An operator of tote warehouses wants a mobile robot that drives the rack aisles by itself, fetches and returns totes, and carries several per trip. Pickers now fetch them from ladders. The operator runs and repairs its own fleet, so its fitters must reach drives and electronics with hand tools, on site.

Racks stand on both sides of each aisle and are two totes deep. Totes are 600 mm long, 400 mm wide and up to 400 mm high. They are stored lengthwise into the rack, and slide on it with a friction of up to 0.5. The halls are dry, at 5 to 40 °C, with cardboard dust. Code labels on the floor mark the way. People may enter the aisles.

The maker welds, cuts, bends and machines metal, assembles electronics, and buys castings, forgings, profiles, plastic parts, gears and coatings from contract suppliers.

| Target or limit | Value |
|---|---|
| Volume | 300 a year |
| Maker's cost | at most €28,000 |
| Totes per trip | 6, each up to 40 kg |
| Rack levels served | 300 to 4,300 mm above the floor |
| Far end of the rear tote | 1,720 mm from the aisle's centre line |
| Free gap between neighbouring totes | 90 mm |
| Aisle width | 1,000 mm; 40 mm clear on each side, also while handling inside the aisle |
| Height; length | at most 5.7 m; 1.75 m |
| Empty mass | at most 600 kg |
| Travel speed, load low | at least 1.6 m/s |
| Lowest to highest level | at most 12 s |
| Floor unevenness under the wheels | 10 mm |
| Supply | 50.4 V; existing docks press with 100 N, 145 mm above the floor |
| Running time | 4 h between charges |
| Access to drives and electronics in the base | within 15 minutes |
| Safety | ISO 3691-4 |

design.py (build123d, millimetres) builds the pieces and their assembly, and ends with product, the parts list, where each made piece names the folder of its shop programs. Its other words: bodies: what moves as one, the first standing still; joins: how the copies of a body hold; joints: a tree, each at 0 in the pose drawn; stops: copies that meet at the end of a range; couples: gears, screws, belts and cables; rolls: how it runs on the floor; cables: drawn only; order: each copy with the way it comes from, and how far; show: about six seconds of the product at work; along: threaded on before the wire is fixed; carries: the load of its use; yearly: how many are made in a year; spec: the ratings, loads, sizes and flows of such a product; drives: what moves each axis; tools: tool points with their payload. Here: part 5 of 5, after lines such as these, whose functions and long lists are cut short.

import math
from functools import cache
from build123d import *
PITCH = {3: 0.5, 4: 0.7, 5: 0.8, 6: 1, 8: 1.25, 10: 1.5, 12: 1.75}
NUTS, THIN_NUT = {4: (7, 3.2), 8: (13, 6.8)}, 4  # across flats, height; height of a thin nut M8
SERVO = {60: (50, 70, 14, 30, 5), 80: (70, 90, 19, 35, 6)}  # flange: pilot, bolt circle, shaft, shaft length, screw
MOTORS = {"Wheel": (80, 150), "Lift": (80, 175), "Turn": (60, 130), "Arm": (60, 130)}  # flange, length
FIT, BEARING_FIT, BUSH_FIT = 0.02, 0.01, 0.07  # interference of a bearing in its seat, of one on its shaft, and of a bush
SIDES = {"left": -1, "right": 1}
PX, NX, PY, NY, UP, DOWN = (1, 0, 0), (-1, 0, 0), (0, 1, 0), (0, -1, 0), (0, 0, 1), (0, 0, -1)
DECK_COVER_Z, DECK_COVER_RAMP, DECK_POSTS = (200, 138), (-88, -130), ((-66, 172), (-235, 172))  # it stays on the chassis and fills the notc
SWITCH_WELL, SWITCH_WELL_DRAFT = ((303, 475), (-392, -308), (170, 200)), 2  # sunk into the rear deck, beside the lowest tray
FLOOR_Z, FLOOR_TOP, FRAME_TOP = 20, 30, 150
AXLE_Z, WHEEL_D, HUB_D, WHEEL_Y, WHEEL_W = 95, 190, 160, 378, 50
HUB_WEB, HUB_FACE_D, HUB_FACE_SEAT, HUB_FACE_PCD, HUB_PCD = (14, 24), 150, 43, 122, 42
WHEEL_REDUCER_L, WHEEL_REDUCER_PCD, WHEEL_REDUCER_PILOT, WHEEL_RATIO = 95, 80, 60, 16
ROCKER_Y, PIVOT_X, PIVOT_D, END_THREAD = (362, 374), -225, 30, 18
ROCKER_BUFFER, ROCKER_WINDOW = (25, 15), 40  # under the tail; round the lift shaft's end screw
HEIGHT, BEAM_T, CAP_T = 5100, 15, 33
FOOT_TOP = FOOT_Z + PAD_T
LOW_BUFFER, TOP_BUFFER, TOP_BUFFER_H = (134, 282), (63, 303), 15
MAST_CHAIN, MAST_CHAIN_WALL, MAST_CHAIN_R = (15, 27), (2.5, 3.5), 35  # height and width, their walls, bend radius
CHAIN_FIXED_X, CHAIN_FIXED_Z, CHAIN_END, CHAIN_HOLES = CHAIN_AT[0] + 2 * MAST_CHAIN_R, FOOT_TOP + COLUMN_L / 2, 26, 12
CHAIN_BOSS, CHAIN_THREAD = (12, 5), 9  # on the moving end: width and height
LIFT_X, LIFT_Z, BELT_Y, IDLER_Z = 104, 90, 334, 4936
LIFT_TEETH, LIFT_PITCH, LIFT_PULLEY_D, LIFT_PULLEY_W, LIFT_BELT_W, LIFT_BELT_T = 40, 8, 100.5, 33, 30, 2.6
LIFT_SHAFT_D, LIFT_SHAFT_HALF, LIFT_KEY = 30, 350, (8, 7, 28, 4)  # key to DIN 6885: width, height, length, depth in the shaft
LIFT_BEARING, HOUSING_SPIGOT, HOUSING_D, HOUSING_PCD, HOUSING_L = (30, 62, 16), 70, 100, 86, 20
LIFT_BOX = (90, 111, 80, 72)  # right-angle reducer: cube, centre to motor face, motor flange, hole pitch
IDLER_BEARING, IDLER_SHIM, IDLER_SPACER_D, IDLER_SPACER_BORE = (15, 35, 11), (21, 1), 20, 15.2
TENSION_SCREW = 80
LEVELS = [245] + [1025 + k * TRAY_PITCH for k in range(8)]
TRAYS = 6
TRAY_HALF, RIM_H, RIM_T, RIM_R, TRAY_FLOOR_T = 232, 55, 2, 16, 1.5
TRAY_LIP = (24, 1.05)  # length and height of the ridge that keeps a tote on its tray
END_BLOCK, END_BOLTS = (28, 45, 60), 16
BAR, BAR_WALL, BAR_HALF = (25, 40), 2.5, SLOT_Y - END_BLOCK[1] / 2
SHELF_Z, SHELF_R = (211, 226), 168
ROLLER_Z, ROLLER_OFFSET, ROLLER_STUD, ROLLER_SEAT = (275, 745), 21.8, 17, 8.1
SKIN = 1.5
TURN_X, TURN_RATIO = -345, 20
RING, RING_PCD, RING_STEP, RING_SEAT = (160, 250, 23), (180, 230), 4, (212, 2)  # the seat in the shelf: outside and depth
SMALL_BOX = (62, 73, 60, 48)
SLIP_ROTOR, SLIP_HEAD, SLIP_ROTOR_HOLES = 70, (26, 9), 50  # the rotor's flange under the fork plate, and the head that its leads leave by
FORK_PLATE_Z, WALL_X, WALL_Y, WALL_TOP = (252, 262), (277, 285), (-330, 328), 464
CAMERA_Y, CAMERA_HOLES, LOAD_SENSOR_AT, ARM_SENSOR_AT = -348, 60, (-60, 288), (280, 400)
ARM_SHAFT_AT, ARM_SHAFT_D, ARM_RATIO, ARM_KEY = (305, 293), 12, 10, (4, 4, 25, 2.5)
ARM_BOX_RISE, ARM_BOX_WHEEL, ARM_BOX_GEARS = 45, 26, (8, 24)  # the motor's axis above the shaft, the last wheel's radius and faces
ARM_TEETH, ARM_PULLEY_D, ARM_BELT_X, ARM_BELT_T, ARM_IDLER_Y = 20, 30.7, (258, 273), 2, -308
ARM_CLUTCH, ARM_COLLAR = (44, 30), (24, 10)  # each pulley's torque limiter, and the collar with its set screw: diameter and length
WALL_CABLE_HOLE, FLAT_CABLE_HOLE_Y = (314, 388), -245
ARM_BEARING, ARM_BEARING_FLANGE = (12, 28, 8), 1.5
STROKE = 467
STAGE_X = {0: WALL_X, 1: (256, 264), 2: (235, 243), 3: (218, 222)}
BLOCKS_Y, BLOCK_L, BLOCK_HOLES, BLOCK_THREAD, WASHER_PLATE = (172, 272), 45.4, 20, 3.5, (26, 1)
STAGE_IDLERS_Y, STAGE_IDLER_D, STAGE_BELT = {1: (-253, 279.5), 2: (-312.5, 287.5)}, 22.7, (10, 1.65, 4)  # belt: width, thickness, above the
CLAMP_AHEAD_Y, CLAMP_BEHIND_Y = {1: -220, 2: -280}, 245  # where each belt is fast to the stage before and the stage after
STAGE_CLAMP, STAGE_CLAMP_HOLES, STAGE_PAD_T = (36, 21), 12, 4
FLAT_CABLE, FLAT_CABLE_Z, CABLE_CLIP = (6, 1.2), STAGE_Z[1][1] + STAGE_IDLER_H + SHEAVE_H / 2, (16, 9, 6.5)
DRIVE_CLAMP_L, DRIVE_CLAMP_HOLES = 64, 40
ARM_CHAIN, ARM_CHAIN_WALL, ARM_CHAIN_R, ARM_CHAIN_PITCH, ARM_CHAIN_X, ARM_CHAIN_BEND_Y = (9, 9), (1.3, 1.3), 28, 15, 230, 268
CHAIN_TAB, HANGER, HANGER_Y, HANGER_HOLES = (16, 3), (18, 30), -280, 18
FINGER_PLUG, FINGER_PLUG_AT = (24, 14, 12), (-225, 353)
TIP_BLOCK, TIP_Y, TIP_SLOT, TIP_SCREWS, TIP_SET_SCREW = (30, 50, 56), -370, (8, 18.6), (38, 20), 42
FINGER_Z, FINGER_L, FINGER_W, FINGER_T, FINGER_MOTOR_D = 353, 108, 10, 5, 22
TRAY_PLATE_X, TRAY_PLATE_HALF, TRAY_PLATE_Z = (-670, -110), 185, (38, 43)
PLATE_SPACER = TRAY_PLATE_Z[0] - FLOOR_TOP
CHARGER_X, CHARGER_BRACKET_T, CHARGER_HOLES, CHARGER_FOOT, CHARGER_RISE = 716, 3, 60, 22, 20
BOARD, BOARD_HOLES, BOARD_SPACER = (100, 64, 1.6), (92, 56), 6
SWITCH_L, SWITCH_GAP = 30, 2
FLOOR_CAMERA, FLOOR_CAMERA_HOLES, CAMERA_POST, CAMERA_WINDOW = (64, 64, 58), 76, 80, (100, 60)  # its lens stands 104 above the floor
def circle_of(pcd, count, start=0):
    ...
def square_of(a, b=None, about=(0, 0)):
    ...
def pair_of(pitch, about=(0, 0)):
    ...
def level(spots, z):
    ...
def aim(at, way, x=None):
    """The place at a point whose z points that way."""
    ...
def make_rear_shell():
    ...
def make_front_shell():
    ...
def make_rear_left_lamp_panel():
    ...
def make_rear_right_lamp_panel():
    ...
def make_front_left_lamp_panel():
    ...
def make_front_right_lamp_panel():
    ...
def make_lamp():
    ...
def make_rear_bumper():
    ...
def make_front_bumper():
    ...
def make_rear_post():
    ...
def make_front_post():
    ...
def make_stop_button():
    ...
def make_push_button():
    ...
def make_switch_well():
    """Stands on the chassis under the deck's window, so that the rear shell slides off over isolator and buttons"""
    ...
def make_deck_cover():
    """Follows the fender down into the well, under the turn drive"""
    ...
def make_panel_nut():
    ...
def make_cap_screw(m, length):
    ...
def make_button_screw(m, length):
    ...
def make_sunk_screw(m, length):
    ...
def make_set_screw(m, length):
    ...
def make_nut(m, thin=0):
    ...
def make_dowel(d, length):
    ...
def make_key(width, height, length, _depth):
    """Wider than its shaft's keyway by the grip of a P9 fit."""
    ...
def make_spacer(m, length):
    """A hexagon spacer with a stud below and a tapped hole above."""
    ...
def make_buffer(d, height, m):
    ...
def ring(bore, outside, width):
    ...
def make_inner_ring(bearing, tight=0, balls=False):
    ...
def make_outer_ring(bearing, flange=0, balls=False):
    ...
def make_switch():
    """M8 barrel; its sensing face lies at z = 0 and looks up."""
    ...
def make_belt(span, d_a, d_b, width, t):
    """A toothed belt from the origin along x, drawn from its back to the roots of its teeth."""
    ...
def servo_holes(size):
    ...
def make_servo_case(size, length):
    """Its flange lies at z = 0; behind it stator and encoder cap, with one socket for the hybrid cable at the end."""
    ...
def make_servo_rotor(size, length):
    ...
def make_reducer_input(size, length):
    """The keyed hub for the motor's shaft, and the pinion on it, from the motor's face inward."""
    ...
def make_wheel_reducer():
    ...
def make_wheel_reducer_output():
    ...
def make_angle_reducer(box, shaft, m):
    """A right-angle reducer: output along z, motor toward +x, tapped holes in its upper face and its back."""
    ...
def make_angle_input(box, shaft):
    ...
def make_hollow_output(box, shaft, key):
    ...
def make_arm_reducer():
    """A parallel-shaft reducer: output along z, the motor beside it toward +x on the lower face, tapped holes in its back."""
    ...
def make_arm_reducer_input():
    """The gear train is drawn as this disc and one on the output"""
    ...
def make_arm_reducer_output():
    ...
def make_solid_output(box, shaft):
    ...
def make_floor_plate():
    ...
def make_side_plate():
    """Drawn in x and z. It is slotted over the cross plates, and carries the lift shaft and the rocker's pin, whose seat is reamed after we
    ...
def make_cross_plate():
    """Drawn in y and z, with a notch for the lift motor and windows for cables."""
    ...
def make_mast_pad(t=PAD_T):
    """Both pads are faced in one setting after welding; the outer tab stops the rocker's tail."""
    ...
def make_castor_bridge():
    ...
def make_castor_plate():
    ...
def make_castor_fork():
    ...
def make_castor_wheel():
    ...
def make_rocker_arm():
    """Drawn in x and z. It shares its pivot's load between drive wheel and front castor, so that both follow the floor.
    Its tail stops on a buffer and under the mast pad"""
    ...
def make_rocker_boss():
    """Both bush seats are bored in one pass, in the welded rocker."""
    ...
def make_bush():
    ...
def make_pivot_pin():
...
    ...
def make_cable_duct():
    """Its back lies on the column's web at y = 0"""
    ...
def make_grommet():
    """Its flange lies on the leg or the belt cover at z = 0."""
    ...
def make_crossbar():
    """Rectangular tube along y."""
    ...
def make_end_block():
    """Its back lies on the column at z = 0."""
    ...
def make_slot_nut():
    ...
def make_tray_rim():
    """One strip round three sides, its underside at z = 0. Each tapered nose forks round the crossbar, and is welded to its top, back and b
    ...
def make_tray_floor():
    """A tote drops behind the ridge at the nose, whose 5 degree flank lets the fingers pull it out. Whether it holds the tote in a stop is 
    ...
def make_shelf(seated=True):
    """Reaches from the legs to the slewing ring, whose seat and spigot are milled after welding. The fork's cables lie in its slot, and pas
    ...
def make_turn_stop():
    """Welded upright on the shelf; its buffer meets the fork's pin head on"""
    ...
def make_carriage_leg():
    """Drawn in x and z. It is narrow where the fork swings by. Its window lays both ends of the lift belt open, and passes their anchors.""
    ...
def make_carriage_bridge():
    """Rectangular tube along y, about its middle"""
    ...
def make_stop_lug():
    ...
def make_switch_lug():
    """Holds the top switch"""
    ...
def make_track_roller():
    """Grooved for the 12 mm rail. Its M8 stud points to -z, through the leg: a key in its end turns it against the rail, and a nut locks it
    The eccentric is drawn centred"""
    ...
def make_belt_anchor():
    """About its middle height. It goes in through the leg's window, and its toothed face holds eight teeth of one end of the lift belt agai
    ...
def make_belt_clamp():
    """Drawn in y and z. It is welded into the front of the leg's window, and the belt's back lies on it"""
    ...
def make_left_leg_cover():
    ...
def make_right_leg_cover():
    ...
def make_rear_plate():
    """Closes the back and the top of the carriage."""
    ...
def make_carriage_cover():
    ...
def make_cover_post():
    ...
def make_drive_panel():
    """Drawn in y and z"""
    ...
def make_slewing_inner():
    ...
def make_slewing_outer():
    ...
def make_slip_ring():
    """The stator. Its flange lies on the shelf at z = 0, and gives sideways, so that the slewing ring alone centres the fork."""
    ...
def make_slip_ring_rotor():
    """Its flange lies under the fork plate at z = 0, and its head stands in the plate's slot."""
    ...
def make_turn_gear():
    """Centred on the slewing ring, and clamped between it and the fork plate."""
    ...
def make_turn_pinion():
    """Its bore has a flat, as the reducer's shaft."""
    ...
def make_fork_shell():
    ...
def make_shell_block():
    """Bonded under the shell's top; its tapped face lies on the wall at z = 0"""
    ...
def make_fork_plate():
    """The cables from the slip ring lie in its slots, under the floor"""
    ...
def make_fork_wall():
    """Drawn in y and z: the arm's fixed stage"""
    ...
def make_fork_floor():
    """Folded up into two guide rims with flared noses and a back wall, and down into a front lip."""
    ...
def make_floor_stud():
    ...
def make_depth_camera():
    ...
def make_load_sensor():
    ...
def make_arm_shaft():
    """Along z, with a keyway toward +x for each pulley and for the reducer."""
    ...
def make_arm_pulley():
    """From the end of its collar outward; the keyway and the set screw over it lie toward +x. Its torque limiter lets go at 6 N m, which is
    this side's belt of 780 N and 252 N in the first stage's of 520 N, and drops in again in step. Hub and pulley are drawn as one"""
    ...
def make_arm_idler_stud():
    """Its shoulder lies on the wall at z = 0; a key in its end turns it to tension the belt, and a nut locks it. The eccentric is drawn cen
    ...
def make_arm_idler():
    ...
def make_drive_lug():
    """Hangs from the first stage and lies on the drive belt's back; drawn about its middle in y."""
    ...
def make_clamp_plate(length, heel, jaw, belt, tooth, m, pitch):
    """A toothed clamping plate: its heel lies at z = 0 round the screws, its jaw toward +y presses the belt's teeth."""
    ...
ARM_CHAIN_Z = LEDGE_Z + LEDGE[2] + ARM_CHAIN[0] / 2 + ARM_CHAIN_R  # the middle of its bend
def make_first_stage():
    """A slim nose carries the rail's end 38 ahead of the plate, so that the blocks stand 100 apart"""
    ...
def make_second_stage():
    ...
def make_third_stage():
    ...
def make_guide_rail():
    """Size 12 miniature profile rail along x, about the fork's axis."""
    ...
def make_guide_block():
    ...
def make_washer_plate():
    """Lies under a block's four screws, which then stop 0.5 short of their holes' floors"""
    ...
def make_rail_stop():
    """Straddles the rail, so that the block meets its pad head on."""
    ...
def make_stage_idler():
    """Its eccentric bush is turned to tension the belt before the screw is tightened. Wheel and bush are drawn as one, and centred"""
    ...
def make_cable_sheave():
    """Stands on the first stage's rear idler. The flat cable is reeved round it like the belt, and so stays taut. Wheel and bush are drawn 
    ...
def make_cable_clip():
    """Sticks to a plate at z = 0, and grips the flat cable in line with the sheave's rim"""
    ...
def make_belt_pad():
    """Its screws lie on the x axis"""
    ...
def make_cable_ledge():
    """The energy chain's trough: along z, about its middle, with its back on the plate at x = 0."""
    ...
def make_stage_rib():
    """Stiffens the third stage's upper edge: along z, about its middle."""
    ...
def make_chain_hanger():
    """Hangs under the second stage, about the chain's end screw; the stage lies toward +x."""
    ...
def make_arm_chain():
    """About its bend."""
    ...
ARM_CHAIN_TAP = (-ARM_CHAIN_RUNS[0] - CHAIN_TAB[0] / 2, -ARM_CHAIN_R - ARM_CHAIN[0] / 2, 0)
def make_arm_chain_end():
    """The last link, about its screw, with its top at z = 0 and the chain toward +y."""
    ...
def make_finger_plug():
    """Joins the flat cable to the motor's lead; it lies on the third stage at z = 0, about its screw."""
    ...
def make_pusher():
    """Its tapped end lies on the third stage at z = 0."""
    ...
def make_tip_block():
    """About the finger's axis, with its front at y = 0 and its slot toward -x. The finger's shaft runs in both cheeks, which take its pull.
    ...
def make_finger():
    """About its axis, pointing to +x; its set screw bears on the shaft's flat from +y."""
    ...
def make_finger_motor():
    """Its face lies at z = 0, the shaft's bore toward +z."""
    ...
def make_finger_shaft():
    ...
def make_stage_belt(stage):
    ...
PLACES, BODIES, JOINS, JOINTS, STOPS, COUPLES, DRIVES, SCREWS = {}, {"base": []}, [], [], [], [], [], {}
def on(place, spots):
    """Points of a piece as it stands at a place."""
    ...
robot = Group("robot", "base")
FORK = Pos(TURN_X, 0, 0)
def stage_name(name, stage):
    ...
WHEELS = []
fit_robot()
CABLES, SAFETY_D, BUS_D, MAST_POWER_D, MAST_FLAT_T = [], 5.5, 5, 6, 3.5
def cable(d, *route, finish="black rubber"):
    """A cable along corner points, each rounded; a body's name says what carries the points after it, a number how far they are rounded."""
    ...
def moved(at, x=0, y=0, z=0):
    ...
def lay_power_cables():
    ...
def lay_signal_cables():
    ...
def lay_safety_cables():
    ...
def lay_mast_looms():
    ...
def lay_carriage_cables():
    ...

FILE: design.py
def lay_finger_cables(starts):
    """Through the wall and its clip, round the sheave, along the second stage, and by the energy chain to the plug on the third."""
    z, thick, r = FLAT_CABLE_Z, FLAT_CABLE[1], (STAGE_IDLER_D + FLAT_CABLE[1]) / 2
    middle, turn, face, front = sum(STAGE_X[1]) / 2, STAGE_IDLERS_Y[1][1] + r, STAGE_X[2][1] + thick / 2 + 0.1, HANGER_Y - HANGER[1]
    upper, lower, bend = ARM_CHAIN_Z + ARM_CHAIN_R - 1, ARM_CHAIN_Z - ARM_CHAIN_R, ARM_CHAIN_BEND_Y + ARM_CHAIN_R
    (plug_y, plug_z), plug_x, reach = FINGER_PLUG_AT, STAGE_X[3][1] + 7, FINGER_PLUG[0] / 2 - 4
    for name, side in SIDES.items():
        stage = lambda k, *points: [stage_name(name, k), *on(FORK * Pos(0, -k * STROKE, 0), [(side * x, y, z) for x, y, z in points])]
        cable(thick, "fork", *on(FORK, starts[name]), *stage(0, (WALL_X[1] + 6, -60, 420), (WALL_X[1] + 6, FLAT_CABLE_HOLE_Y, z), (middle + r, FLAT_CABLE_HOLE_Y, z), (middle + r, CLAMP_AHEAD_Y[1] + 10, z)),
              r - 0.05, *stage(1, (middle + r, turn, z), (middle - r, turn, z)),
              5, *stage(2, (middle - r, CLAMP_BEHIND_Y + 10, z), (middle - r, CLAMP_BEHIND_Y - 12, z), (face, CLAMP_BEHIND_Y - 35, z), (face, front, z), (face, front, upper + 22), (ARM_CHAIN_X, front, upper), (ARM_CHAIN_X, HANGER_Y + 15, upper)),
              ARM_CHAIN_R - 0.6, *stage(3, (ARM_CHAIN_X, bend, upper), (ARM_CHAIN_X, bend, lower)),
              20, *stage(3, (ARM_CHAIN_X, plug_y + 90, lower), (plug_x, plug_y + 30, plug_z), (plug_x, plug_y + reach, plug_z)))
        motor = (STAGE_X[3][1] + TIP_BLOCK[0] / 2, TIP_Y + TIP_SLOT[1] + 82, FINGER_Z)
        cable(2.5, *stage(3, (plug_x, plug_y - reach, plug_z), (plug_x, plug_y - reach - 10, plug_z), moved(motor, 0, 8), motor))


lay_power_cables()
lay_signal_cables()
lay_safety_cables()
lay_mast_looms()
lay_carriage_cables()


# ================================================================ Pieces
STEEL, SHEET, ALUMINIUM, EXTRUDED = "mild steel S235", "steel DC01", "aluminium 6061-T6", "aluminium 6063-T6"
WHITE, GREY, FRAME = "#e8e9eb paint", "#d3d5d9 paint", "#55585e paint"
WHITE_PLASTIC, BARE, BLACK = "#e8e9eb plastic", "#d9dbdf aluminium", "black plastic"
MADE = {
    ("ABS", WHITE_PLASTIC): ("Front shell", "Rear shell", "Fork shell", "Carriage cover", "Switch well"),
    ("ABS", "#dcdde0 plastic"): ("Front left lamp panel", "Front right lamp panel", "Rear left lamp panel", "Rear right lamp panel"),
    ("PA12", BLACK): ("Chain bracket",),
    ("FR4", "green plastic"): ("IO board",),
    ("cast iron", GREY): ("Wheel hub",),
    ("hardened shaft steel", "steel"): ("Round rail",),
    ("steel C45", "blackened steel"): ("Lift shaft", "Arm shaft", "Idler axle", "Turn gear", "Pivot pin"),
    ("stainless steel 304", "stainless steel"): ("Fork floor", "Finger", "Mast shim", "Washer plate"),
    (STEEL, FRAME): ("Floor plate", "Side plate", "Cross plate", "Mast pad", "Castor bridge", "Front post", "Rear post", "Rocker arm", "Rocker boss", "Castor seat"),
    (STEEL, "zinc steel"): ("Bearing housing", "Shaft sleeve", "Shaft spacer", "End washer", "Pin washer", "Idler spacer", "Reducer bracket", "Mast foot", "Charger bracket"),
    (STEEL, WHITE): ("Crossbar", "End block", "Shelf", "Carriage leg", "Carriage bridge", "Stop lug", "Switch lug", "Belt clamp", "Turn stop"),
    (SHEET, WHITE): ("Tray rim", "Tray floor", "Left leg cover", "Right leg cover", "Rear plate", "Deck cover"),
    (SHEET, "zinc steel"): ("Battery tray", "Scanner plate", "Scanner bracket", "Drive panel", "Cable bridge"),
    (EXTRUDED, WHITE): ("Column", "Belt cover"),
    (EXTRUDED, BARE): ("Cable ledge", "Stage rib"),
    (ALUMINIUM, WHITE): ("Column cap", "Top beam"),
    (ALUMINIUM, BARE): ("Hub face", "Electronics plate", "Idler yoke", "Belt anchor", "Cover post", "Fork plate", "Fork wall", "Shell block",
                        "Drive lug", "First stage", "Second stage", "Third stage", "Belt pad", "Chain hanger", "Pusher", "Tip block"),
}


def tapped(m, spots, way, depth, male=False, pitch=None):
    return [{"male": male, "d": m, "pitch": pitch or PITCH[m], "from": [round(v, 3) for v in p], "to": [round(v + w * depth, 3) for v, w in zip(p, way)]} for p in spots]


def stud(m, length, pitch=None):
    return tapped(m, [(0, 0, 0)], DOWN, length, True, pitch)


def motor_taps(size, at, way):
    return tapped(SERVO[size][4], on(aim(at, way), level(servo_holes(size), 0)), [-v for v in way], 14)


def back_taps(box, m):
    return tapped(m, [(-box[0] / 2, y, z) for y, z in square_of(box[3] - 16)], PX, 9)


def angle_taps(box, m):
    cube, neck, size, pitch = box
    return motor_taps(size, (neck, 0, 0), PX) + tapped(m, level(square_of(pitch), cube / 2), DOWN, 12) + back_taps(box, m)


# What each is sold as, its material and finish, and its pieces with their grams and threads.
BOUGHT = [
    ("servo motor 48 V 750 W, 80 flange, with brake and safety encoder", "aluminium", "black paint", {"Wheel motor": (2300,), "Wheel rotor": (850,)}),
    ("servo motor 48 V 1000 W, 80 flange, with brake and multi-turn safety encoder", "aluminium", "black paint", {"Lift motor": (2900,), "Lift rotor": (1000,)}),
    ("servo motor 48 V 400 W, 60 flange, with brake and absolute encoder", "aluminium", "black paint", {"Turn motor": (1200,), "Turn rotor": (400,)}),
    ("servo motor 48 V 400 W, 60 flange, with brake and encoder", "aluminium", "black paint", {"Arm motor": (1200,), "Arm rotor": (400,)}),
    ("planetary wheel reducer 16:1, size 90, sealed", "steel", "blackened steel", {
        "Wheel reducer": (2600, motor_taps(80, (0, 0, -WHEEL_REDUCER_L), DOWN) + tapped(6, level(circle_of(WHEEL_REDUCER_PCD, 6, 30), 0), DOWN, 11)), "Wheel reducer input": (140,),
        "Wheel reducer output": (1400, tapped(6, level(circle_of(HUB_PCD, 6), WHEEL_Y + HUB_WEB[0] - ROCKER_Y[0]), DOWN, 14))}),
    ("right-angle hollow-shaft reducer 30:1, size 90, sealed", "steel", "blackened steel", {"Lift reducer": (4600, angle_taps(LIFT_BOX, 6)), "Lift reducer input": (160,), "Lift reducer output": (780,)}),
    ("right-angle planetary reducer 20:1, size 62, sealed", "steel", "blackened steel", {"Turn reducer": (1400, angle_taps(SMALL_BOX, 5)), "Turn reducer input": (110,), "Turn reducer output": (470,)}),
    ("parallel-shaft reducer 10:1, size 62, hollow shaft, sealed", "steel", "blackened steel", {
        "Arm reducer": (1700, motor_taps(SMALL_BOX[2], (ARM_BOX_RISE, 0, -SMALL_BOX[0] / 2), DOWN) + back_taps(SMALL_BOX, 5)), "Arm reducer input": (220,), "Arm reducer output": (430,)}),
    ("DC servo motor 24 V 6 W, 22 mm, with planetary head and encoder", "steel", "steel", {"Finger motor": (120,), "Finger motor shaft": (9,)}),
    ("heavy-duty swivel castor 65 x 36, 300 kg", "steel", "zinc steel", {"Castor plate": (500,), "Castor fork": (250,), "Castor wheel": (260,)}),
    ("polyurethane tread 190/50-160", "TPU", "#c9cacd rubber", {"Tyre": (700,)}),
    ("flanged sintered bronze bush 30 E7 x 38 x 25", "bronze", "bronze", {"Bush": (85,)}),
    ("ball bearing 6206-2RS, 30 x 62 x 16", "steel", "steel", {"Lift bearing inner ring": (65,), "Lift bearing outer ring": (135,)}),
    ("flanged ball bearing F6001-2RS, 12 x 28 x 8", "steel", "steel", {"Arm bearing inner ring": (7,), "Arm bearing outer ring": (18,)}),
    ("sealed cross-roller slewing bearing 160 x 250 x 23", "steel", "steel", {"Slewing ring inner": (2100, tapped(6, level(circle_of(RING_PCD[0], 6), 0), UP, 14)),
                                                                             "Slewing ring outer": (2500, tapped(6, level(circle_of(RING_PCD[1], 8, 22.5), RING[2]), DOWN, 14))}),
    ("parallel key DIN 6885 A 8 x 7 x 28", "steel", "steel", {"Lift key": (12,)}),
    ("parallel key DIN 6885 A 4 x 4 x 25", "steel", "steel", {"Arm key": (3,)}),
    ("timing pulley 40-8M-30, bore 30 with keyway", "steel", "blackened steel", {"Lift pulley": (1700,)}),
    ("toothed idler pulley 40-8M-30, bored for two 6202 bearings", "aluminium", "aluminium", {"Lift idler": (590,)}),
    ("spur gear module 2, 27 teeth, hardened, D bore 14", "steel", "blackened steel", {"Turn pinion": (320,)}),
    ("timing pulley 20-5M-15 on a ball-detent torque limiter 6 N m, bore 12 with keyway", "steel", "blackened steel", {"Arm pulley": (260, tapped(4, [(ARM_COLLAR[0] / 2, 0, ARM_COLLAR[1] / 2)], NX, 4.2))}),
    ("slip ring 80 x 76, 60 V: 4 x 20 A, 10 x 5 A and 100 Mbit Ethernet", "aluminium", "aluminium", {"Slip ring": (560,), "Slip ring rotor": (340, tapped(4, level(pair_of(SLIP_ROTOR_HOLES), 0), DOWN, 7))}),
    ("shim ring DIN 988 15 x 21 x 1", "steel", "steel", {"Idler shim": (1.3,)}),
    ("toothed idler 20-5M-15 on ball bearings, eccentric M8 stud", "aluminium", "aluminium", {"Arm idler stud": (21, stud(8, ROLLER_STUD)), "Arm idler": (32,)}),
    ("flanged idler 15-5M-10 on needle bearing, eccentric bush for M5", "aluminium", "aluminium", {"Stage idler": (19,)}),
    ("flanged guide wheel 23 x 11 on a bush for M5", "acetal (POM)", BLACK, {"Cable sheave": (7,)}),
    ("open-ended toothed belt 8M-30 with steel cords, 10012 long", "rubber", "black rubber", {"Lift belt": (1900,)}),
    ("open-ended polyurethane toothed belt 5M-15 with steel cords, 780 N, 1325 long", "rubber", "black rubber", {"Arm belt": (95,)}),
    ("endless polyurethane toothed belt 5M-10 with steel cords, 520 N, 1140 long", "rubber", "black rubber", {"First stage belt": (52,)}),
    ("endless polyurethane toothed belt 5M-10 with steel cords, 520 N, 1275 long", "rubber", "black rubber", {"Second stage belt": (58,)}),
    ("toothed clamping plate for 5M-15 belt", "aluminium", "aluminium", {"Drive belt clamp": (17,)}),
    ("toothed clamping plate for 5M-10 belt", "aluminium", "aluminium", {"Stage belt clamp": (7,)}),
    ("miniature profile rail MGN12, 633 long", "steel", "steel", {"Guide rail": (410,)}),
    ("ball carriage MGN12H with wipers", "steel", "steel", {"Guide block": (54, tapped(3, level(square_of(BLOCK_HOLES), 13), DOWN, BLOCK_THREAD))}),
    ("end stop for size 12 rail, with polyurethane pad", "steel", "blackened steel", {"Rail stop": (12,)}),
    ("grooved track roller 35 for 12 mm rail, eccentric M8 stud", "steel", "steel", {"Track roller": (110, stud(8, ROLLER_STUD))}),
    ("grooved track roller 35 for 12 mm rail, floating 1.5 each way, eccentric M8 stud", "steel", "steel", {"Floating roller": (110, stud(8, ROLLER_STUD))}),
    ("energy chain 15 x 27, inside 10 x 20, radius 35, with end links", "PA6", BLACK, {
        "Mast chain": (460, tapped(4, chain_taps(-1), DOWN, CHAIN_THREAD)), "Power chain": (460, tapped(4, chain_taps(1), UP, CHAIN_THREAD)),
        "Mast chain end": (8, tapped(4, level(pair_of(CHAIN_HOLES), MAST_CHAIN[1] / 2 + CHAIN_BOSS[1]), DOWN, CHAIN_THREAD))}),
    ("energy chain 9 x 9, radius 28, with end links", "PA6", "#c9cacd plastic", {
        "Arm chain": (20, tapped(3, [ARM_CHAIN_TAP], PY, CHAIN_TAB[1])), "Arm chain end": (1.2, tapped(3, [(0, 0, 0)], DOWN, CHAIN_TAB[1]))}),
    ("self-adhesive cable duct 26 x 10", "PVC", "#d3d5d9 plastic", {"Cable duct": (250,)}),
    ("cable tie 4.8 x 200", "PA6", BLACK, {"Cable tie": (1.3,)}),
    ("self-adhesive clip for flat cable 6 x 1.2", "PA6", BLACK, {"Cable clip": (1,)}),
    ("plug and socket, 6 poles, 24 V 2 A, screw-on", "PA6", BLACK, {"Finger plug": (5,)}),
    ("cap screw DIN 912 M8 x 80, 8.8, threaded to the head", "steel", "zinc steel", {"Tension screw": (34, stud(8, TENSION_SCREW))}),
    ("double slot nut 8, 2 x M8", "steel", "zinc steel", {"Slot nut": (48, tapped(8, [(0, s * END_BOLTS, 2.5) for s in (-1, 1)], DOWN, 10.5))}),
    ("polyurethane buffer 25 x 30, 90 Shore A, M8", "TPU", "black rubber", {"Lower buffer": (26, stud(8, 10))}),
    ("polyurethane buffer 25 x 15, 90 Shore A, M8", "TPU", "black rubber", {"Rocker buffer": (17, stud(8, 10))}),
    ("polyurethane buffer 16 x 15, 90 Shore A, M5", "TPU", "black rubber", {"Buffer": (6, stud(5, 7))}),
    ("hexagon spacer M5 x 170", "steel", "zinc steel", {"Long deck post": (80, stud(5, 7) + tapped(5, [(0, 0, DECK_COVER_Z[0] - FLOOR_TOP)], DOWN, 10))}),
    ("hexagon spacer M5 x 95", "steel", "zinc steel", {"Short deck post": (45, stud(5, 7) + tapped(5, [(0, 0, DECK_COVER_Z[1] - TRAY_PLATE_Z[1])], DOWN, 10))}),
    ("hexagon spacer M4 x 140", "steel", "zinc steel", {"Well post": (45, stud(4, 6) + tapped(4, [(0, 0, SWITCH_WELL[2][0] - FLOOR_TOP)], DOWN, 10))}),
    ("hexagon spacer M5 x 8", "brass", "brass", {"Plate spacer": (4.2, stud(5, 7) + tapped(5, [(0, 0, PLATE_SPACER)], DOWN, 7))}),
    ("hexagon spacer M4 x 80", "steel", "zinc steel", {"Camera post": (26, stud(4, 6) + tapped(4, [(0, 0, CAMERA_POST)], DOWN, 10))}),
    ("hexagon spacer M3 x 6", "brass", "brass", {"Board spacer": (1.2, stud(3, 5) + tapped(3, [(0, 0, BOARD_SPACER)], DOWN, 5))}),
    ("lithium-ion battery 50.4 V 42 Ah with protection board, thermistors, CAN and switched charge port", "steel", "#33363b paint", {"Battery": (22000,)}),
    ("charging contact block 60 V 100 A with pilot contact", "PA6", "#c9cacd plastic", {"Charging block": (480, tapped(5, level(pair_of(CHARGER_HOLES, (0, CHARGER_RISE)), 0), UP, 12))}),
    ("servo drive 48 V 30 A, 80 A peak, CANopen, with brake output and two-channel safe torque off, safe speed and safe position, PL d", "aluminium", "black paint", {"Servo drive": (620,)}),
    ("fanless computer 24 V 25 W with Wi-Fi, inertial unit, three CAN ports and two powered Ethernet ports", "aluminium", "aluminium", {"Computer": (1000,)}),
    ("two-channel safety controller 24 V 8 W, PL e, with timed stop, contactor monitoring and restart interlock", "ABS", "yellow plastic", {"Safety controller": (780,)}),
    ("DC converter 48 V to 24 V 240 W", "aluminium", "aluminium", {"Converter": (450,)}),
    ("braking resistor 2.2 ohm 200 W with thermal switch", "aluminium", "aluminium", {"Braking resistor": (260,)}),
    ("safety contactor 60 V 150 A with precharge, 24 V coil and mirror contact", "PA6", BLACK, {"Contactor": (380,)}),
    ("fuse 80 V 100 A in holder", "PA6", BLACK, {"Main fuse": (110,)}),
    ("fuse box 80 V with minus bar and covered fuses: 3 x 32 A slow, 25 A, 10 A", "PA6", BLACK, {"Fuse box": (520,)}),
    ("fuse block 24 V with CAN power tap and covered fuses: 5 A, 3 x 3 A, 2 A", "PA6", BLACK, {"Fuse block": (140,)}),
    ("M12 coupler for Ethernet with power, 24 V 5 W", "PA6", BLACK, {"Camera coupler": (35,)}),
    ("battery isolator switch 60 V 150 A with rotary handle for a padlock", "PA6", "red plastic", {"Isolator": (330,)}),
    ("code-reading camera 24 V 4 W with ring light", "aluminium", "black paint", {"Floor camera": (320,)}),
    ("safety laser scanner 24 V 3 W, type 3, PL d, 3 m protective field, two safe outputs", "ABS", BLACK, {"Scanner": (90, tapped(3, level(scanner_holes(), 0), UP, 7))}),
    ("depth camera 24 V 3 W, data and power by Ethernet", "aluminium", "#9a9da3 paint", {"Depth camera": (70, tapped(3, level(pair_of(CAMERA_HOLES), 9.5), DOWN, 8))}),
    ("photoelectric sensor 24 V", "ABS", BLACK, {"Load sensor": (12,)}),
    ("inductive proximity switch M8 x 1, 30 long, 4 mm on all metals, 24 V", "stainless steel", "steel", {"Proximity switch": (9, stud(8, SWITCH_L, 1))}),
    ("photoelectric switch M8 x 1, 30 long, 60 mm with background suppression, 24 V", "stainless steel", "steel", {"End switch": (9, stud(8, SWITCH_L, 1))}),
    ("LED indicator lamp 22 mm, 24 V 0.5 W", "PC", "#f4f6fa plastic", {"Lamp": (10, stud(22, 14, 1))}),
    ("emergency stop button 22 mm, two opening contacts, 24 V 2 A", "PA6", "#d3d5d9 plastic", {"Stop button": (65, stud(22, 12, 1))}),
    ("lit push button 22 mm, closing contact, 24 V 2 A", "PA6", "green plastic", {"Start button": (30, stud(22, 12, 1))}),
    ("push button 22 mm with guard ring, two closing contacts, 24 V 3 A", "PA6", "yellow plastic", {"Brake release button": (30, stud(22, 12, 1))}),
    ("push-in cable grommet for a 26 hole", "rubber", "black rubber", {"Grommet": (1.4,)}),
    ("panel nut M22 x 1", "PA6", BLACK, {"Panel nut": (2, tapped(22, [(0, 0, 0)], UP, 5, pitch=1))}),
    ("pressure-sensitive safety edge 14 x 6, self-adhesive, 24 V", "rubber", "#c9cacd rubber", {"Front bumper": (85,), "Rear bumper": (85,)}),
]
STANDARD = {**SCREWS, "Nut M4": "ISO4032 M4", "Nut M8": "ISO4032 M8", "Thin nut M8x1": "ISO4035 M8x1", "Mast dowel": "ISO2338 10x30", "Floor stud": "STUD M4x16", "Idler bearing inner ring": "BEARING 6202", "Idler bearing outer ring": "BEARING 6202"}

PIECES = {name: {"folder": name.lower().replace(" ", "_"), "material": material, "finish": finish} for (material, finish), names in MADE.items() for name in names}
PIECES["Column"]["set"] = True
PIECES.update({name: {"bought": sold_as} for name, sold_as in STANDARD.items()})
PIECES.update({name: {"bought": sold_as, "material": material, "finish": finish, **dict(zip(("grams", "threads"), facts))} for sold_as, material, finish, parts in BOUGHT for name, facts in parts.items()})

TRAY_LIFT = round(LEVELS[1] + BAR[1] / 2 + TRAY_FLOOR_T + TRAY_LIP[1] - FORK_PLATE_Z[1] - SKIN) + 1

product = {
    "name": "Tote-picking warehouse robot",
    "yearly": 300,
    "pieces": PIECES,
    "bodies": BODIES,
    "joins": JOINS,
    "joints": JOINTS,
    "stops": STOPS,
    "couples": COUPLES,
    "cables": CABLES,
    "rolls": {"along": [1, 0, 0], "wheels": WHEELS},
    "drives": DRIVES,
    "tools": [{"on": "Fork floor-1", "at": [TURN_X, -30, FORK_PLATE_Z[1] + SKIN], "payload_kg": 40}],
    "carries": [{"on": [floor], "newtons": 400} for floor in ("Fork floor-1", *(f"Tray floor-{k + 1}" for k in range(TRAYS)))],
    "order": robot.steps,
    "show": [
        {"move": {"arms": -STROKE}, "seconds": 1.1},
        {"move": {"lift": TRAY_LIFT, "fork": 90, "left finger": 90, "right finger": 90, "roll": -500}, "seconds": 1.7},
        {"move": {"arms": 255 - STROKE}, "seconds": 0.6},
        {"move": {"arms": -STROKE}, "seconds": 0.5},
        {"move": {"lift": 3400, "fork": 180}, "seconds": 1.4},
        {"move": {"arms": 0}, "seconds": 0.9},
        {"move": {"left finger": 0, "right finger": 0}, "seconds": 0.3},
    ],
    "spec": {"size": [None, None, HEIGHT], "grams": 500000, "volts": 50.4,
             "loads": [{"on": f"{piece}-{k}", "newtons": 100, "way": list(way)} for piece, way in (("Finger", NY), ("Pusher", PY)) for k in (1, 2)]},
}


def copies(name, piece):
    return [place * piece for place in PLACES[name]]


if __name__ == "__main__":
    assembly = Compound(children=[
        *copies("Floor plate", make_floor_plate()),  # Floor plate
        *copies("Cross plate", make_cross_plate()),  # Cross plate
        *copies("Side plate", make_side_plate()),  # Side plate
        *copies("Mast pad", make_mast_pad()),  # Mast pad
        *copies("Pivot pin", make_pivot_pin()),  # Pivot pin
        *copies("Pin washer", make_pin_washer()),  # Pin washer
        *copies("Castor bridge", make_castor_bridge()),  # Castor bridge
        *copies("Mast dowel", make_dowel(10, 30)),  # Mast dowel
        *copies("Rear post", make_rear_post()),  # Rear post
        *copies("Front post", make_front_post()),  # Front post
        *copies("Castor plate", make_castor_plate()),  # Castor plate
        *copies("Castor fork", make_castor_fork()),  # Castor fork
        *copies("Castor wheel", make_castor_wheel()),  # Castor wheel
        *copies("Lift reducer", make_angle_reducer(LIFT_BOX, LIFT_SHAFT_D, 6)),  # Lift reducer
        *copies("Lift reducer input", make_angle_input(LIFT_BOX, LIFT_SHAFT_D)),  # Lift reducer input
        *copies("Lift reducer output", make_hollow_output(LIFT_BOX, LIFT_SHAFT_D, LIFT_KEY)),  # Lift reducer output
        *copies("Lift motor", make_servo_case(*MOTORS["Lift"])),  # Lift motor
        *copies("Lift rotor", make_servo_rotor(*MOTORS["Lift"])),  # Lift rotor
        *copies("Reducer bracket", make_reducer_bracket()),  # Reducer bracket
        *copies("Lift shaft", make_lift_shaft()),  # Lift shaft
        *copies("Lift key", make_key(*LIFT_KEY)),  # Lift key
        *copies("Shaft spacer", make_shaft_spacer()),  # Shaft spacer
        *copies("Bearing housing", make_bearing_housing()),  # Bearing housing
        *copies("Lift bearing inner ring", make_inner_ring(LIFT_BEARING, BEARING_FIT, balls=True)),  # Lift bearing inner ring
        *copies("Lift bearing outer ring", make_outer_ring(LIFT_BEARING, balls=True)),  # Lift bearing outer ring
        *copies("Shaft sleeve", make_shaft_sleeve()),  # Shaft sleeve
        *copies("Lift pulley", make_lift_pulley()),  # Lift pulley
        *copies("End washer", make_end_washer()),  # End washer
        *copies("Cable bridge", make_cable_bridge()),  # Cable bridge
        *copies("Cable tie", make_cable_tie()),  # Cable tie
        *copies("Rocker buffer", make_buffer(*ROCKER_BUFFER, 8)),  # Rocker buffer
        *copies("Rocker arm", make_rocker_arm()),  # Rocker arm
        *copies("Rocker boss", make_rocker_boss()),  # Rocker boss
        *copies("Castor seat", make_castor_seat()),  # Castor seat
        *copies("Bush", make_bush()),  # Bush
        *copies("Wheel reducer", make_wheel_reducer()),  # Wheel reducer
        *copies("Wheel reducer input", make_reducer_input(80, WHEEL_REDUCER_L - 40)),  # Wheel reducer input
        *copies("Wheel reducer output", make_wheel_reducer_output()),  # Wheel reducer output
        *copies("Wheel motor", make_servo_case(*MOTORS["Wheel"])),  # Wheel motor
        *copies("Wheel rotor", make_servo_rotor(*MOTORS["Wheel"])),  # Wheel rotor
        *copies("Wheel hub", make_wheel_hub()),  # Wheel hub
        *copies("Tyre", make_tyre()),  # Tyre
        *copies("Hub face", make_hub_face()),  # Hub face
        *copies("Camera post", make_spacer(4, CAMERA_POST)),  # Camera post
        *copies("Floor camera", make_floor_camera()),  # Floor camera
        *copies("Charger bracket", make_charger_bracket()),  # Charger bracket
        *copies("Charging block", make_charging_block()),  # Charging block
        *copies("Battery tray", make_battery_tray()),  # Battery tray
        *copies("Battery", make_battery()),  # Battery
        *copies("Contactor", make_unit("Contactor")),  # Contactor
        *copies("Main fuse", make_unit("Main fuse")),  # Main fuse
        *copies("Isolator", make_unit("Isolator")),  # Isolator
        *copies("Fuse box", make_unit("Fuse box")),  # Fuse box
        *copies("Switch well", make_switch_well()),  # Switch well
        *copies("Start button", make_push_button()),  # Start button
        *copies("Brake release button", make_push_button()),  # Brake release button
        *copies("Well post", make_spacer(4, SWITCH_WELL[2][0] - FLOOR_TOP)),  # Well post
        *copies("Plate spacer", make_spacer(5, PLATE_SPACER)),  # Plate spacer
        *copies("Electronics plate", make_electronics_plate()),  # Electronics plate
        *copies("Servo drive", make_unit("Servo drive")),  # Servo drive
        *copies("Computer", make_unit("Computer")),  # Computer
        *copies("Safety controller", make_unit("Safety controller")),  # Safety controller
        *copies("Converter", make_unit("Converter")),  # Converter
        *copies("Braking resistor", make_unit("Braking resistor")),  # Braking resistor
        *copies("Fuse block", make_unit("Fuse block")),  # Fuse block
        *copies("Board spacer", make_spacer(3, BOARD_SPACER)),  # Board spacer
        *copies("IO board", make_io_board()),  # IO board
        *copies("Scanner plate", make_scanner_plate()),  # Scanner plate
        *copies("Scanner bracket", make_scanner_bracket()),  # Scanner bracket
        *copies("Scanner", make_scanner()),  # Scanner
        *copies("Long deck post", make_spacer(5, DECK_COVER_Z[0] - FLOOR_TOP)),  # Long deck post
        *copies("Short deck post", make_spacer(5, DECK_COVER_Z[1] - TRAY_PLATE_Z[1])),  # Short deck post

        *copies("Deck cover", make_deck_cover()),  # Deck cover
        *copies("Column", make_column()),  # Column
        *copies("Chain bracket", make_chain_bracket()),  # Chain bracket
        *copies("Cable duct", make_cable_duct()),  # Cable duct
        *copies("Mast chain", make_mast_chain(-1)),  # Mast chain
        *copies("Power chain", make_mast_chain(1)),  # Power chain
        *copies("Mast chain end", make_mast_chain_end()),  # Mast chain end
        *copies("Mast shim", make_mast_shim()),  # Mast shim
        *copies("Mast foot", make_mast_foot()),  # Mast foot
        *copies("Round rail", make_round_rail()),  # Round rail
        *copies("Belt cover", make_belt_cover()),  # Belt cover
        *copies("Slot nut", make_slot_nut()),  # Slot nut
        *copies("Lower buffer", make_buffer(25, SHELF_Z[0] - FOOT_TOP, 8)),  # Lower buffer
        *copies("Rear shell", make_rear_shell()),  # Rear shell
        *copies("Rear bumper", make_rear_bumper()),  # Rear bumper
        *copies("Rear left lamp panel", make_rear_left_lamp_panel()),  # Rear left lamp panel
        *copies("Lamp", make_lamp()),  # Lamp
        *copies("Panel nut", make_panel_nut()),  # Panel nut
        *copies("Rear right lamp panel", make_rear_right_lamp_panel()),  # Rear right lamp panel
        *copies("Front shell", make_front_shell()),  # Front shell
        *copies("Front bumper", make_front_bumper()),  # Front bumper
        *copies("Front left lamp panel", make_front_left_lamp_panel()),  # Front left lamp panel
        *copies("Front right lamp panel", make_front_right_lamp_panel()),  # Front right lamp panel
        *copies("Stop button", make_stop_button()),  # Stop button
        *copies("Shelf", make_shelf()),  # Shelf
        *copies("Carriage leg", make_carriage_leg()),  # Carriage leg
        *copies("Carriage bridge", make_carriage_bridge()),  # Carriage bridge
        *copies("Stop lug", make_stop_lug()),  # Stop lug
        *copies("Switch lug", make_switch_lug()),  # Switch lug
        *copies("Turn stop", make_turn_stop()),  # Turn stop
        *copies("Grommet", make_grommet()),  # Grommet
        *copies("Track roller", make_track_roller()),  # Track roller
        *copies("Floating roller", make_track_roller()),  # Floating roller
        *copies("Belt anchor", make_belt_anchor()),  # Belt anchor
        *copies("Belt clamp", make_belt_clamp()),  # Belt clamp
        *copies("Left leg cover", make_left_leg_cover()),  # Left leg cover
        *copies("Right leg cover", make_right_leg_cover()),  # Right leg cover
        *copies("Proximity switch", make_switch()),  # Proximity switch
        *copies("Thin nut M8x1", make_nut(8, THIN_NUT)),  # Thin nut M8x1
        *copies("End switch", make_switch()),  # End switch
        *copies("Buffer", make_buffer(16, TOP_BUFFER_H, 5)),  # Buffer
        *copies("Drive panel", make_drive_panel()),  # Drive panel
        *copies("Camera coupler", make_unit("Camera coupler")),  # Camera coupler
        *copies("Carriage cover", make_carriage_cover()),  # Carriage cover
        *copies("Cover post", make_cover_post()),  # Cover post
        *copies("Rear plate", make_rear_plate()),  # Rear plate
        *copies("Turn reducer", make_angle_reducer(SMALL_BOX, 12, 5)),  # Turn reducer
        *copies("Turn reducer input", make_angle_input(SMALL_BOX, 12)),  # Turn reducer input
        *copies("Turn reducer output", make_solid_output(SMALL_BOX, 12)),  # Turn reducer output
        *copies("Turn motor", make_servo_case(*MOTORS["Turn"])),  # Turn motor
        *copies("Turn rotor", make_servo_rotor(*MOTORS["Turn"])),  # Turn rotor
        *copies("Turn pinion", make_turn_pinion()),  # Turn pinion
        *copies("Slewing ring inner", make_slewing_inner()),  # Slewing ring inner
        *copies("Slewing ring outer", make_slewing_outer()),  # Slewing ring outer
        *copies("Slip ring", make_slip_ring()),  # Slip ring
        *copies("Slip ring rotor", make_slip_ring_rotor()),  # Slip ring rotor
        *copies("Turn gear", make_turn_gear()),  # Turn gear
        *copies("Fork plate", make_fork_plate()),  # Fork plate
        *copies("Depth camera", make_depth_camera()),  # Depth camera
        *copies("Load sensor", make_load_sensor()),  # Load sensor
        *copies("Arm reducer", make_arm_reducer()),  # Arm reducer
        *copies("Arm reducer input", make_arm_reducer_input()),  # Arm reducer input
        *copies("Arm reducer output", make_arm_reducer_output()),  # Arm reducer output
        *copies("Arm motor", make_servo_case(*MOTORS["Arm"])),  # Arm motor
        *copies("Arm rotor", make_servo_rotor(*MOTORS["Arm"])),  # Arm rotor
        *copies("Arm shaft", make_arm_shaft()),  # Arm shaft
        *copies("Arm key", make_key(*ARM_KEY)),  # Arm key
        *copies("Arm pulley", make_arm_pulley()),  # Arm pulley
        *copies("Fork wall", make_fork_wall()),  # Fork wall
        *copies("First stage", make_first_stage()),  # First stage
        *copies("Second stage", make_second_stage()),  # Second stage
        *copies("Third stage", make_third_stage()),  # Third stage
        *copies("Arm bearing inner ring", make_inner_ring(ARM_BEARING, BEARING_FIT)),  # Arm bearing inner ring
        *copies("Arm bearing outer ring", make_outer_ring(ARM_BEARING, ARM_BEARING_FLANGE)),  # Arm bearing outer ring
        *copies("Arm idler stud", make_arm_idler_stud()),  # Arm idler stud
        *copies("Arm idler", make_arm_idler()),  # Arm idler
        *copies("Drive lug", make_drive_lug()),  # Drive lug
        *copies("Drive belt clamp", make_clamp_plate(DRIVE_CLAMP_L, 12, 16, ARM_BELT_T, 5, 4, DRIVE_CLAMP_HOLES)),  # Drive belt clamp
        *copies("Pusher", make_pusher()),  # Pusher
        *copies("Cable ledge", make_cable_ledge()),  # Cable ledge
        *copies("Arm chain", make_arm_chain()),  # Arm chain
        *copies("Arm chain end", make_arm_chain_end()),  # Arm chain end
        *copies("Chain hanger", make_chain_hanger()),  # Chain hanger
        *copies("Stage rib", make_stage_rib()),  # Stage rib
        *copies("Finger plug", make_finger_plug()),  # Finger plug
        *copies("Tip block", make_tip_block()),  # Tip block
        *copies("Finger", make_finger()),  # Finger
        *copies("Finger motor", make_finger_motor()),  # Finger motor
        *copies("Finger motor shaft", make_finger_shaft()),  # Finger motor shaft
        *copies("Belt pad", make_belt_pad()),  # Belt pad
        *copies("Stage belt clamp", make_clamp_plate(STAGE_CLAMP[0], 11, *STAGE_BELT[:2], 5, 3, STAGE_CLAMP_HOLES)),  # Stage belt clamp
        *copies("Stage idler", make_stage_idler()),  # Stage idler
        *copies("Cable sheave", make_cable_sheave()),  # Cable sheave
        *copies("Cable clip", make_cable_clip()),  # Cable clip
        *copies("First stage belt", make_stage_belt(1)),  # First stage belt
        *copies("Second stage belt", make_stage_belt(2)),  # Second stage belt
        *copies("Guide rail", make_guide_rail()),  # Guide rail
        *copies("Guide block", make_guide_block()),  # Guide block
        *copies("Rail stop", make_rail_stop()),  # Rail stop
        *copies("Washer plate", make_washer_plate()),  # Washer plate
        *copies("Arm belt", make_belt(ARM_SHAFT_AT[0] - ARM_IDLER_Y, ARM_PULLEY_D, ARM_PULLEY_D, ARM_BELT_X[1] - ARM_BELT_X[0], ARM_BELT_T)),  # Arm belt
        *copies("Fork floor", make_fork_floor()),  # Fork floor
        *copies("Floor stud", make_floor_stud()),  # Floor stud
        *copies("Nut M4", make_nut(4)),  # Nut M4
        *copies("Fork shell", make_fork_shell()),  # Fork shell
        *copies("Shell block", make_shell_block()),  # Shell block
        *copies("Top beam", make_top_beam()),  # Top beam
        *copies("Column cap", make_column_cap()),  # Column cap
        *copies("Tension screw", make_cap_screw(8, TENSION_SCREW)),  # Tension screw
        *copies("Nut M8", make_nut(8)),  # Nut M8
        *copies("Lift idler", make_lift_idler()),  # Lift idler
        *copies("Idler bearing inner ring", make_inner_ring(IDLER_BEARING)),  # Idler bearing inner ring
        *copies("Idler bearing outer ring", make_outer_ring(IDLER_BEARING)),  # Idler bearing outer ring
        *copies("Idler spacer", make_idler_spacer()),  # Idler spacer
        *copies("Idler shim", ring(IDLER_BEARING[0] + 0.1, *IDLER_SHIM)),  # Idler shim
        *copies("Idler yoke", make_idler_yoke()),  # Idler yoke
        *copies("Idler axle", make_idler_axle()),  # Idler axle
        *copies("Lift belt", make_belt(IDLER_Z - LIFT_Z, LIFT_PULLEY_D, LIFT_PULLEY_D, LIFT_BELT_W, LIFT_BELT_T)),  # Lift belt
        *copies("Crossbar", make_crossbar()),  # Crossbar
        *copies("End block", make_end_block()),  # End block
        *copies("Tray rim", make_tray_rim()),  # Tray rim
        *copies("Tray floor", make_tray_floor()),  # Tray floor
        *copies("Button screw M3x5", make_button_screw(3, 5)),  # Button screw M3x5
        *copies("Button screw M3x8", make_button_screw(3, 8)),  # Button screw M3x8
        *copies("Button screw M4x8", make_button_screw(4, 8)),  # Button screw M4x8
        *copies("Button screw M4x12", make_button_screw(4, 12)),  # Button screw M4x12
        *copies("Button screw M5x8", make_button_screw(5, 8)),  # Button screw M5x8
        *copies("Button screw M5x12", make_button_screw(5, 12)),  # Button screw M5x12
        *copies("Button screw M5x16", make_button_screw(5, 16)),  # Button screw M5x16
        *copies("Button screw M8x20", make_button_screw(8, 20)),  # Button screw M8x20
        *copies("Cap screw M3x6", make_cap_screw(3, 6)),  # Cap screw M3x6
        *copies("Cap screw M3x8", make_cap_screw(3, 8)),  # Cap screw M3x8
        *copies("Cap screw M3x10", make_cap_screw(3, 10)),  # Cap screw M3x10
        *copies("Cap screw M3x12", make_cap_screw(3, 12)),  # Cap screw M3x12
        *copies("Cap screw M3x35", make_cap_screw(3, 35)),  # Cap screw M3x35
        *copies("Cap screw M4x8", make_cap_screw(4, 8)),  # Cap screw M4x8
        *copies("Cap screw M4x10", make_cap_screw(4, 10)),  # Cap screw M4x10
        *copies("Cap screw M4x12", make_cap_screw(4, 12)),  # Cap screw M4x12
        *copies("Cap screw M4x35", make_cap_screw(4, 35)),  # Cap screw M4x35
        *copies("Cap screw M5x10", make_cap_screw(5, 10)),  # Cap screw M5x10
        *copies("Cap screw M5x12", make_cap_screw(5, 12)),  # Cap screw M5x12
        *copies("Cap screw M5x16", make_cap_screw(5, 16)),  # Cap screw M5x16
        *copies("Cap screw M5x20", make_cap_screw(5, 20)),  # Cap screw M5x20
        *copies("Cap screw M5x30", make_cap_screw(5, 30)),  # Cap screw M5x30
        *copies("Cap screw M6x12", make_cap_screw(6, 12)),  # Cap screw M6x12
        *copies("Cap screw M6x16", make_cap_screw(6, 16)),  # Cap screw M6x16
        *copies("Cap screw M6x20", make_cap_screw(6, 20)),  # Cap screw M6x20
        *copies("Cap screw M8x12", make_cap_screw(8, 12)),  # Cap screw M8x12
        *copies("Cap screw M8x14", make_cap_screw(8, 14)),  # Cap screw M8x14
        *copies("Cap screw M10x40", make_cap_screw(10, 40)),  # Cap screw M10x40
        *copies("Cap screw M10x60", make_cap_screw(10, 60)),  # Cap screw M10x60
        *copies("Cap screw M12x30", make_cap_screw(12, 30)),  # Cap screw M12x30
        *copies("Set screw M3x6", make_set_screw(3, 6)),  # Set screw M3x6
        *copies("Set screw M4x5", make_set_screw(4, 5)),  # Set screw M4x5
        *copies("Set screw M4x16", make_set_screw(4, 16)),  # Set screw M4x16
        *copies("Set screw M5x16", make_set_screw(5, 16)),  # Set screw M5x16
        *copies("Sunk screw M3x6", make_sunk_screw(3, 6)),  # Sunk screw M3x6
        *copies("Sunk screw M3x12", make_sunk_screw(3, 12)),  # Sunk screw M3x12
        *copies("Sunk screw M3x14", make_sunk_screw(3, 14)),  # Sunk screw M3x14
        *copies("Sunk screw M3x16", make_sunk_screw(3, 16)),  # Sunk screw M3x16
        *copies("Sunk screw M3x30", make_sunk_screw(3, 30)),  # Sunk screw M3x30
        *copies("Sunk screw M4x12", make_sunk_screw(4, 12)),  # Sunk screw M4x12
        *copies("Sunk screw M4x16", make_sunk_screw(4, 16)),  # Sunk screw M4x16
        *copies("Sunk screw M5x25", make_sunk_screw(5, 25)),  # Sunk screw M5x25
        *copies("Sunk screw M6x25", make_sunk_screw(6, 25)),  # Sunk screw M6x25
        *copies("Sunk screw M8x40", make_sunk_screw(8, 40)),  # Sunk screw M8x40
    ])
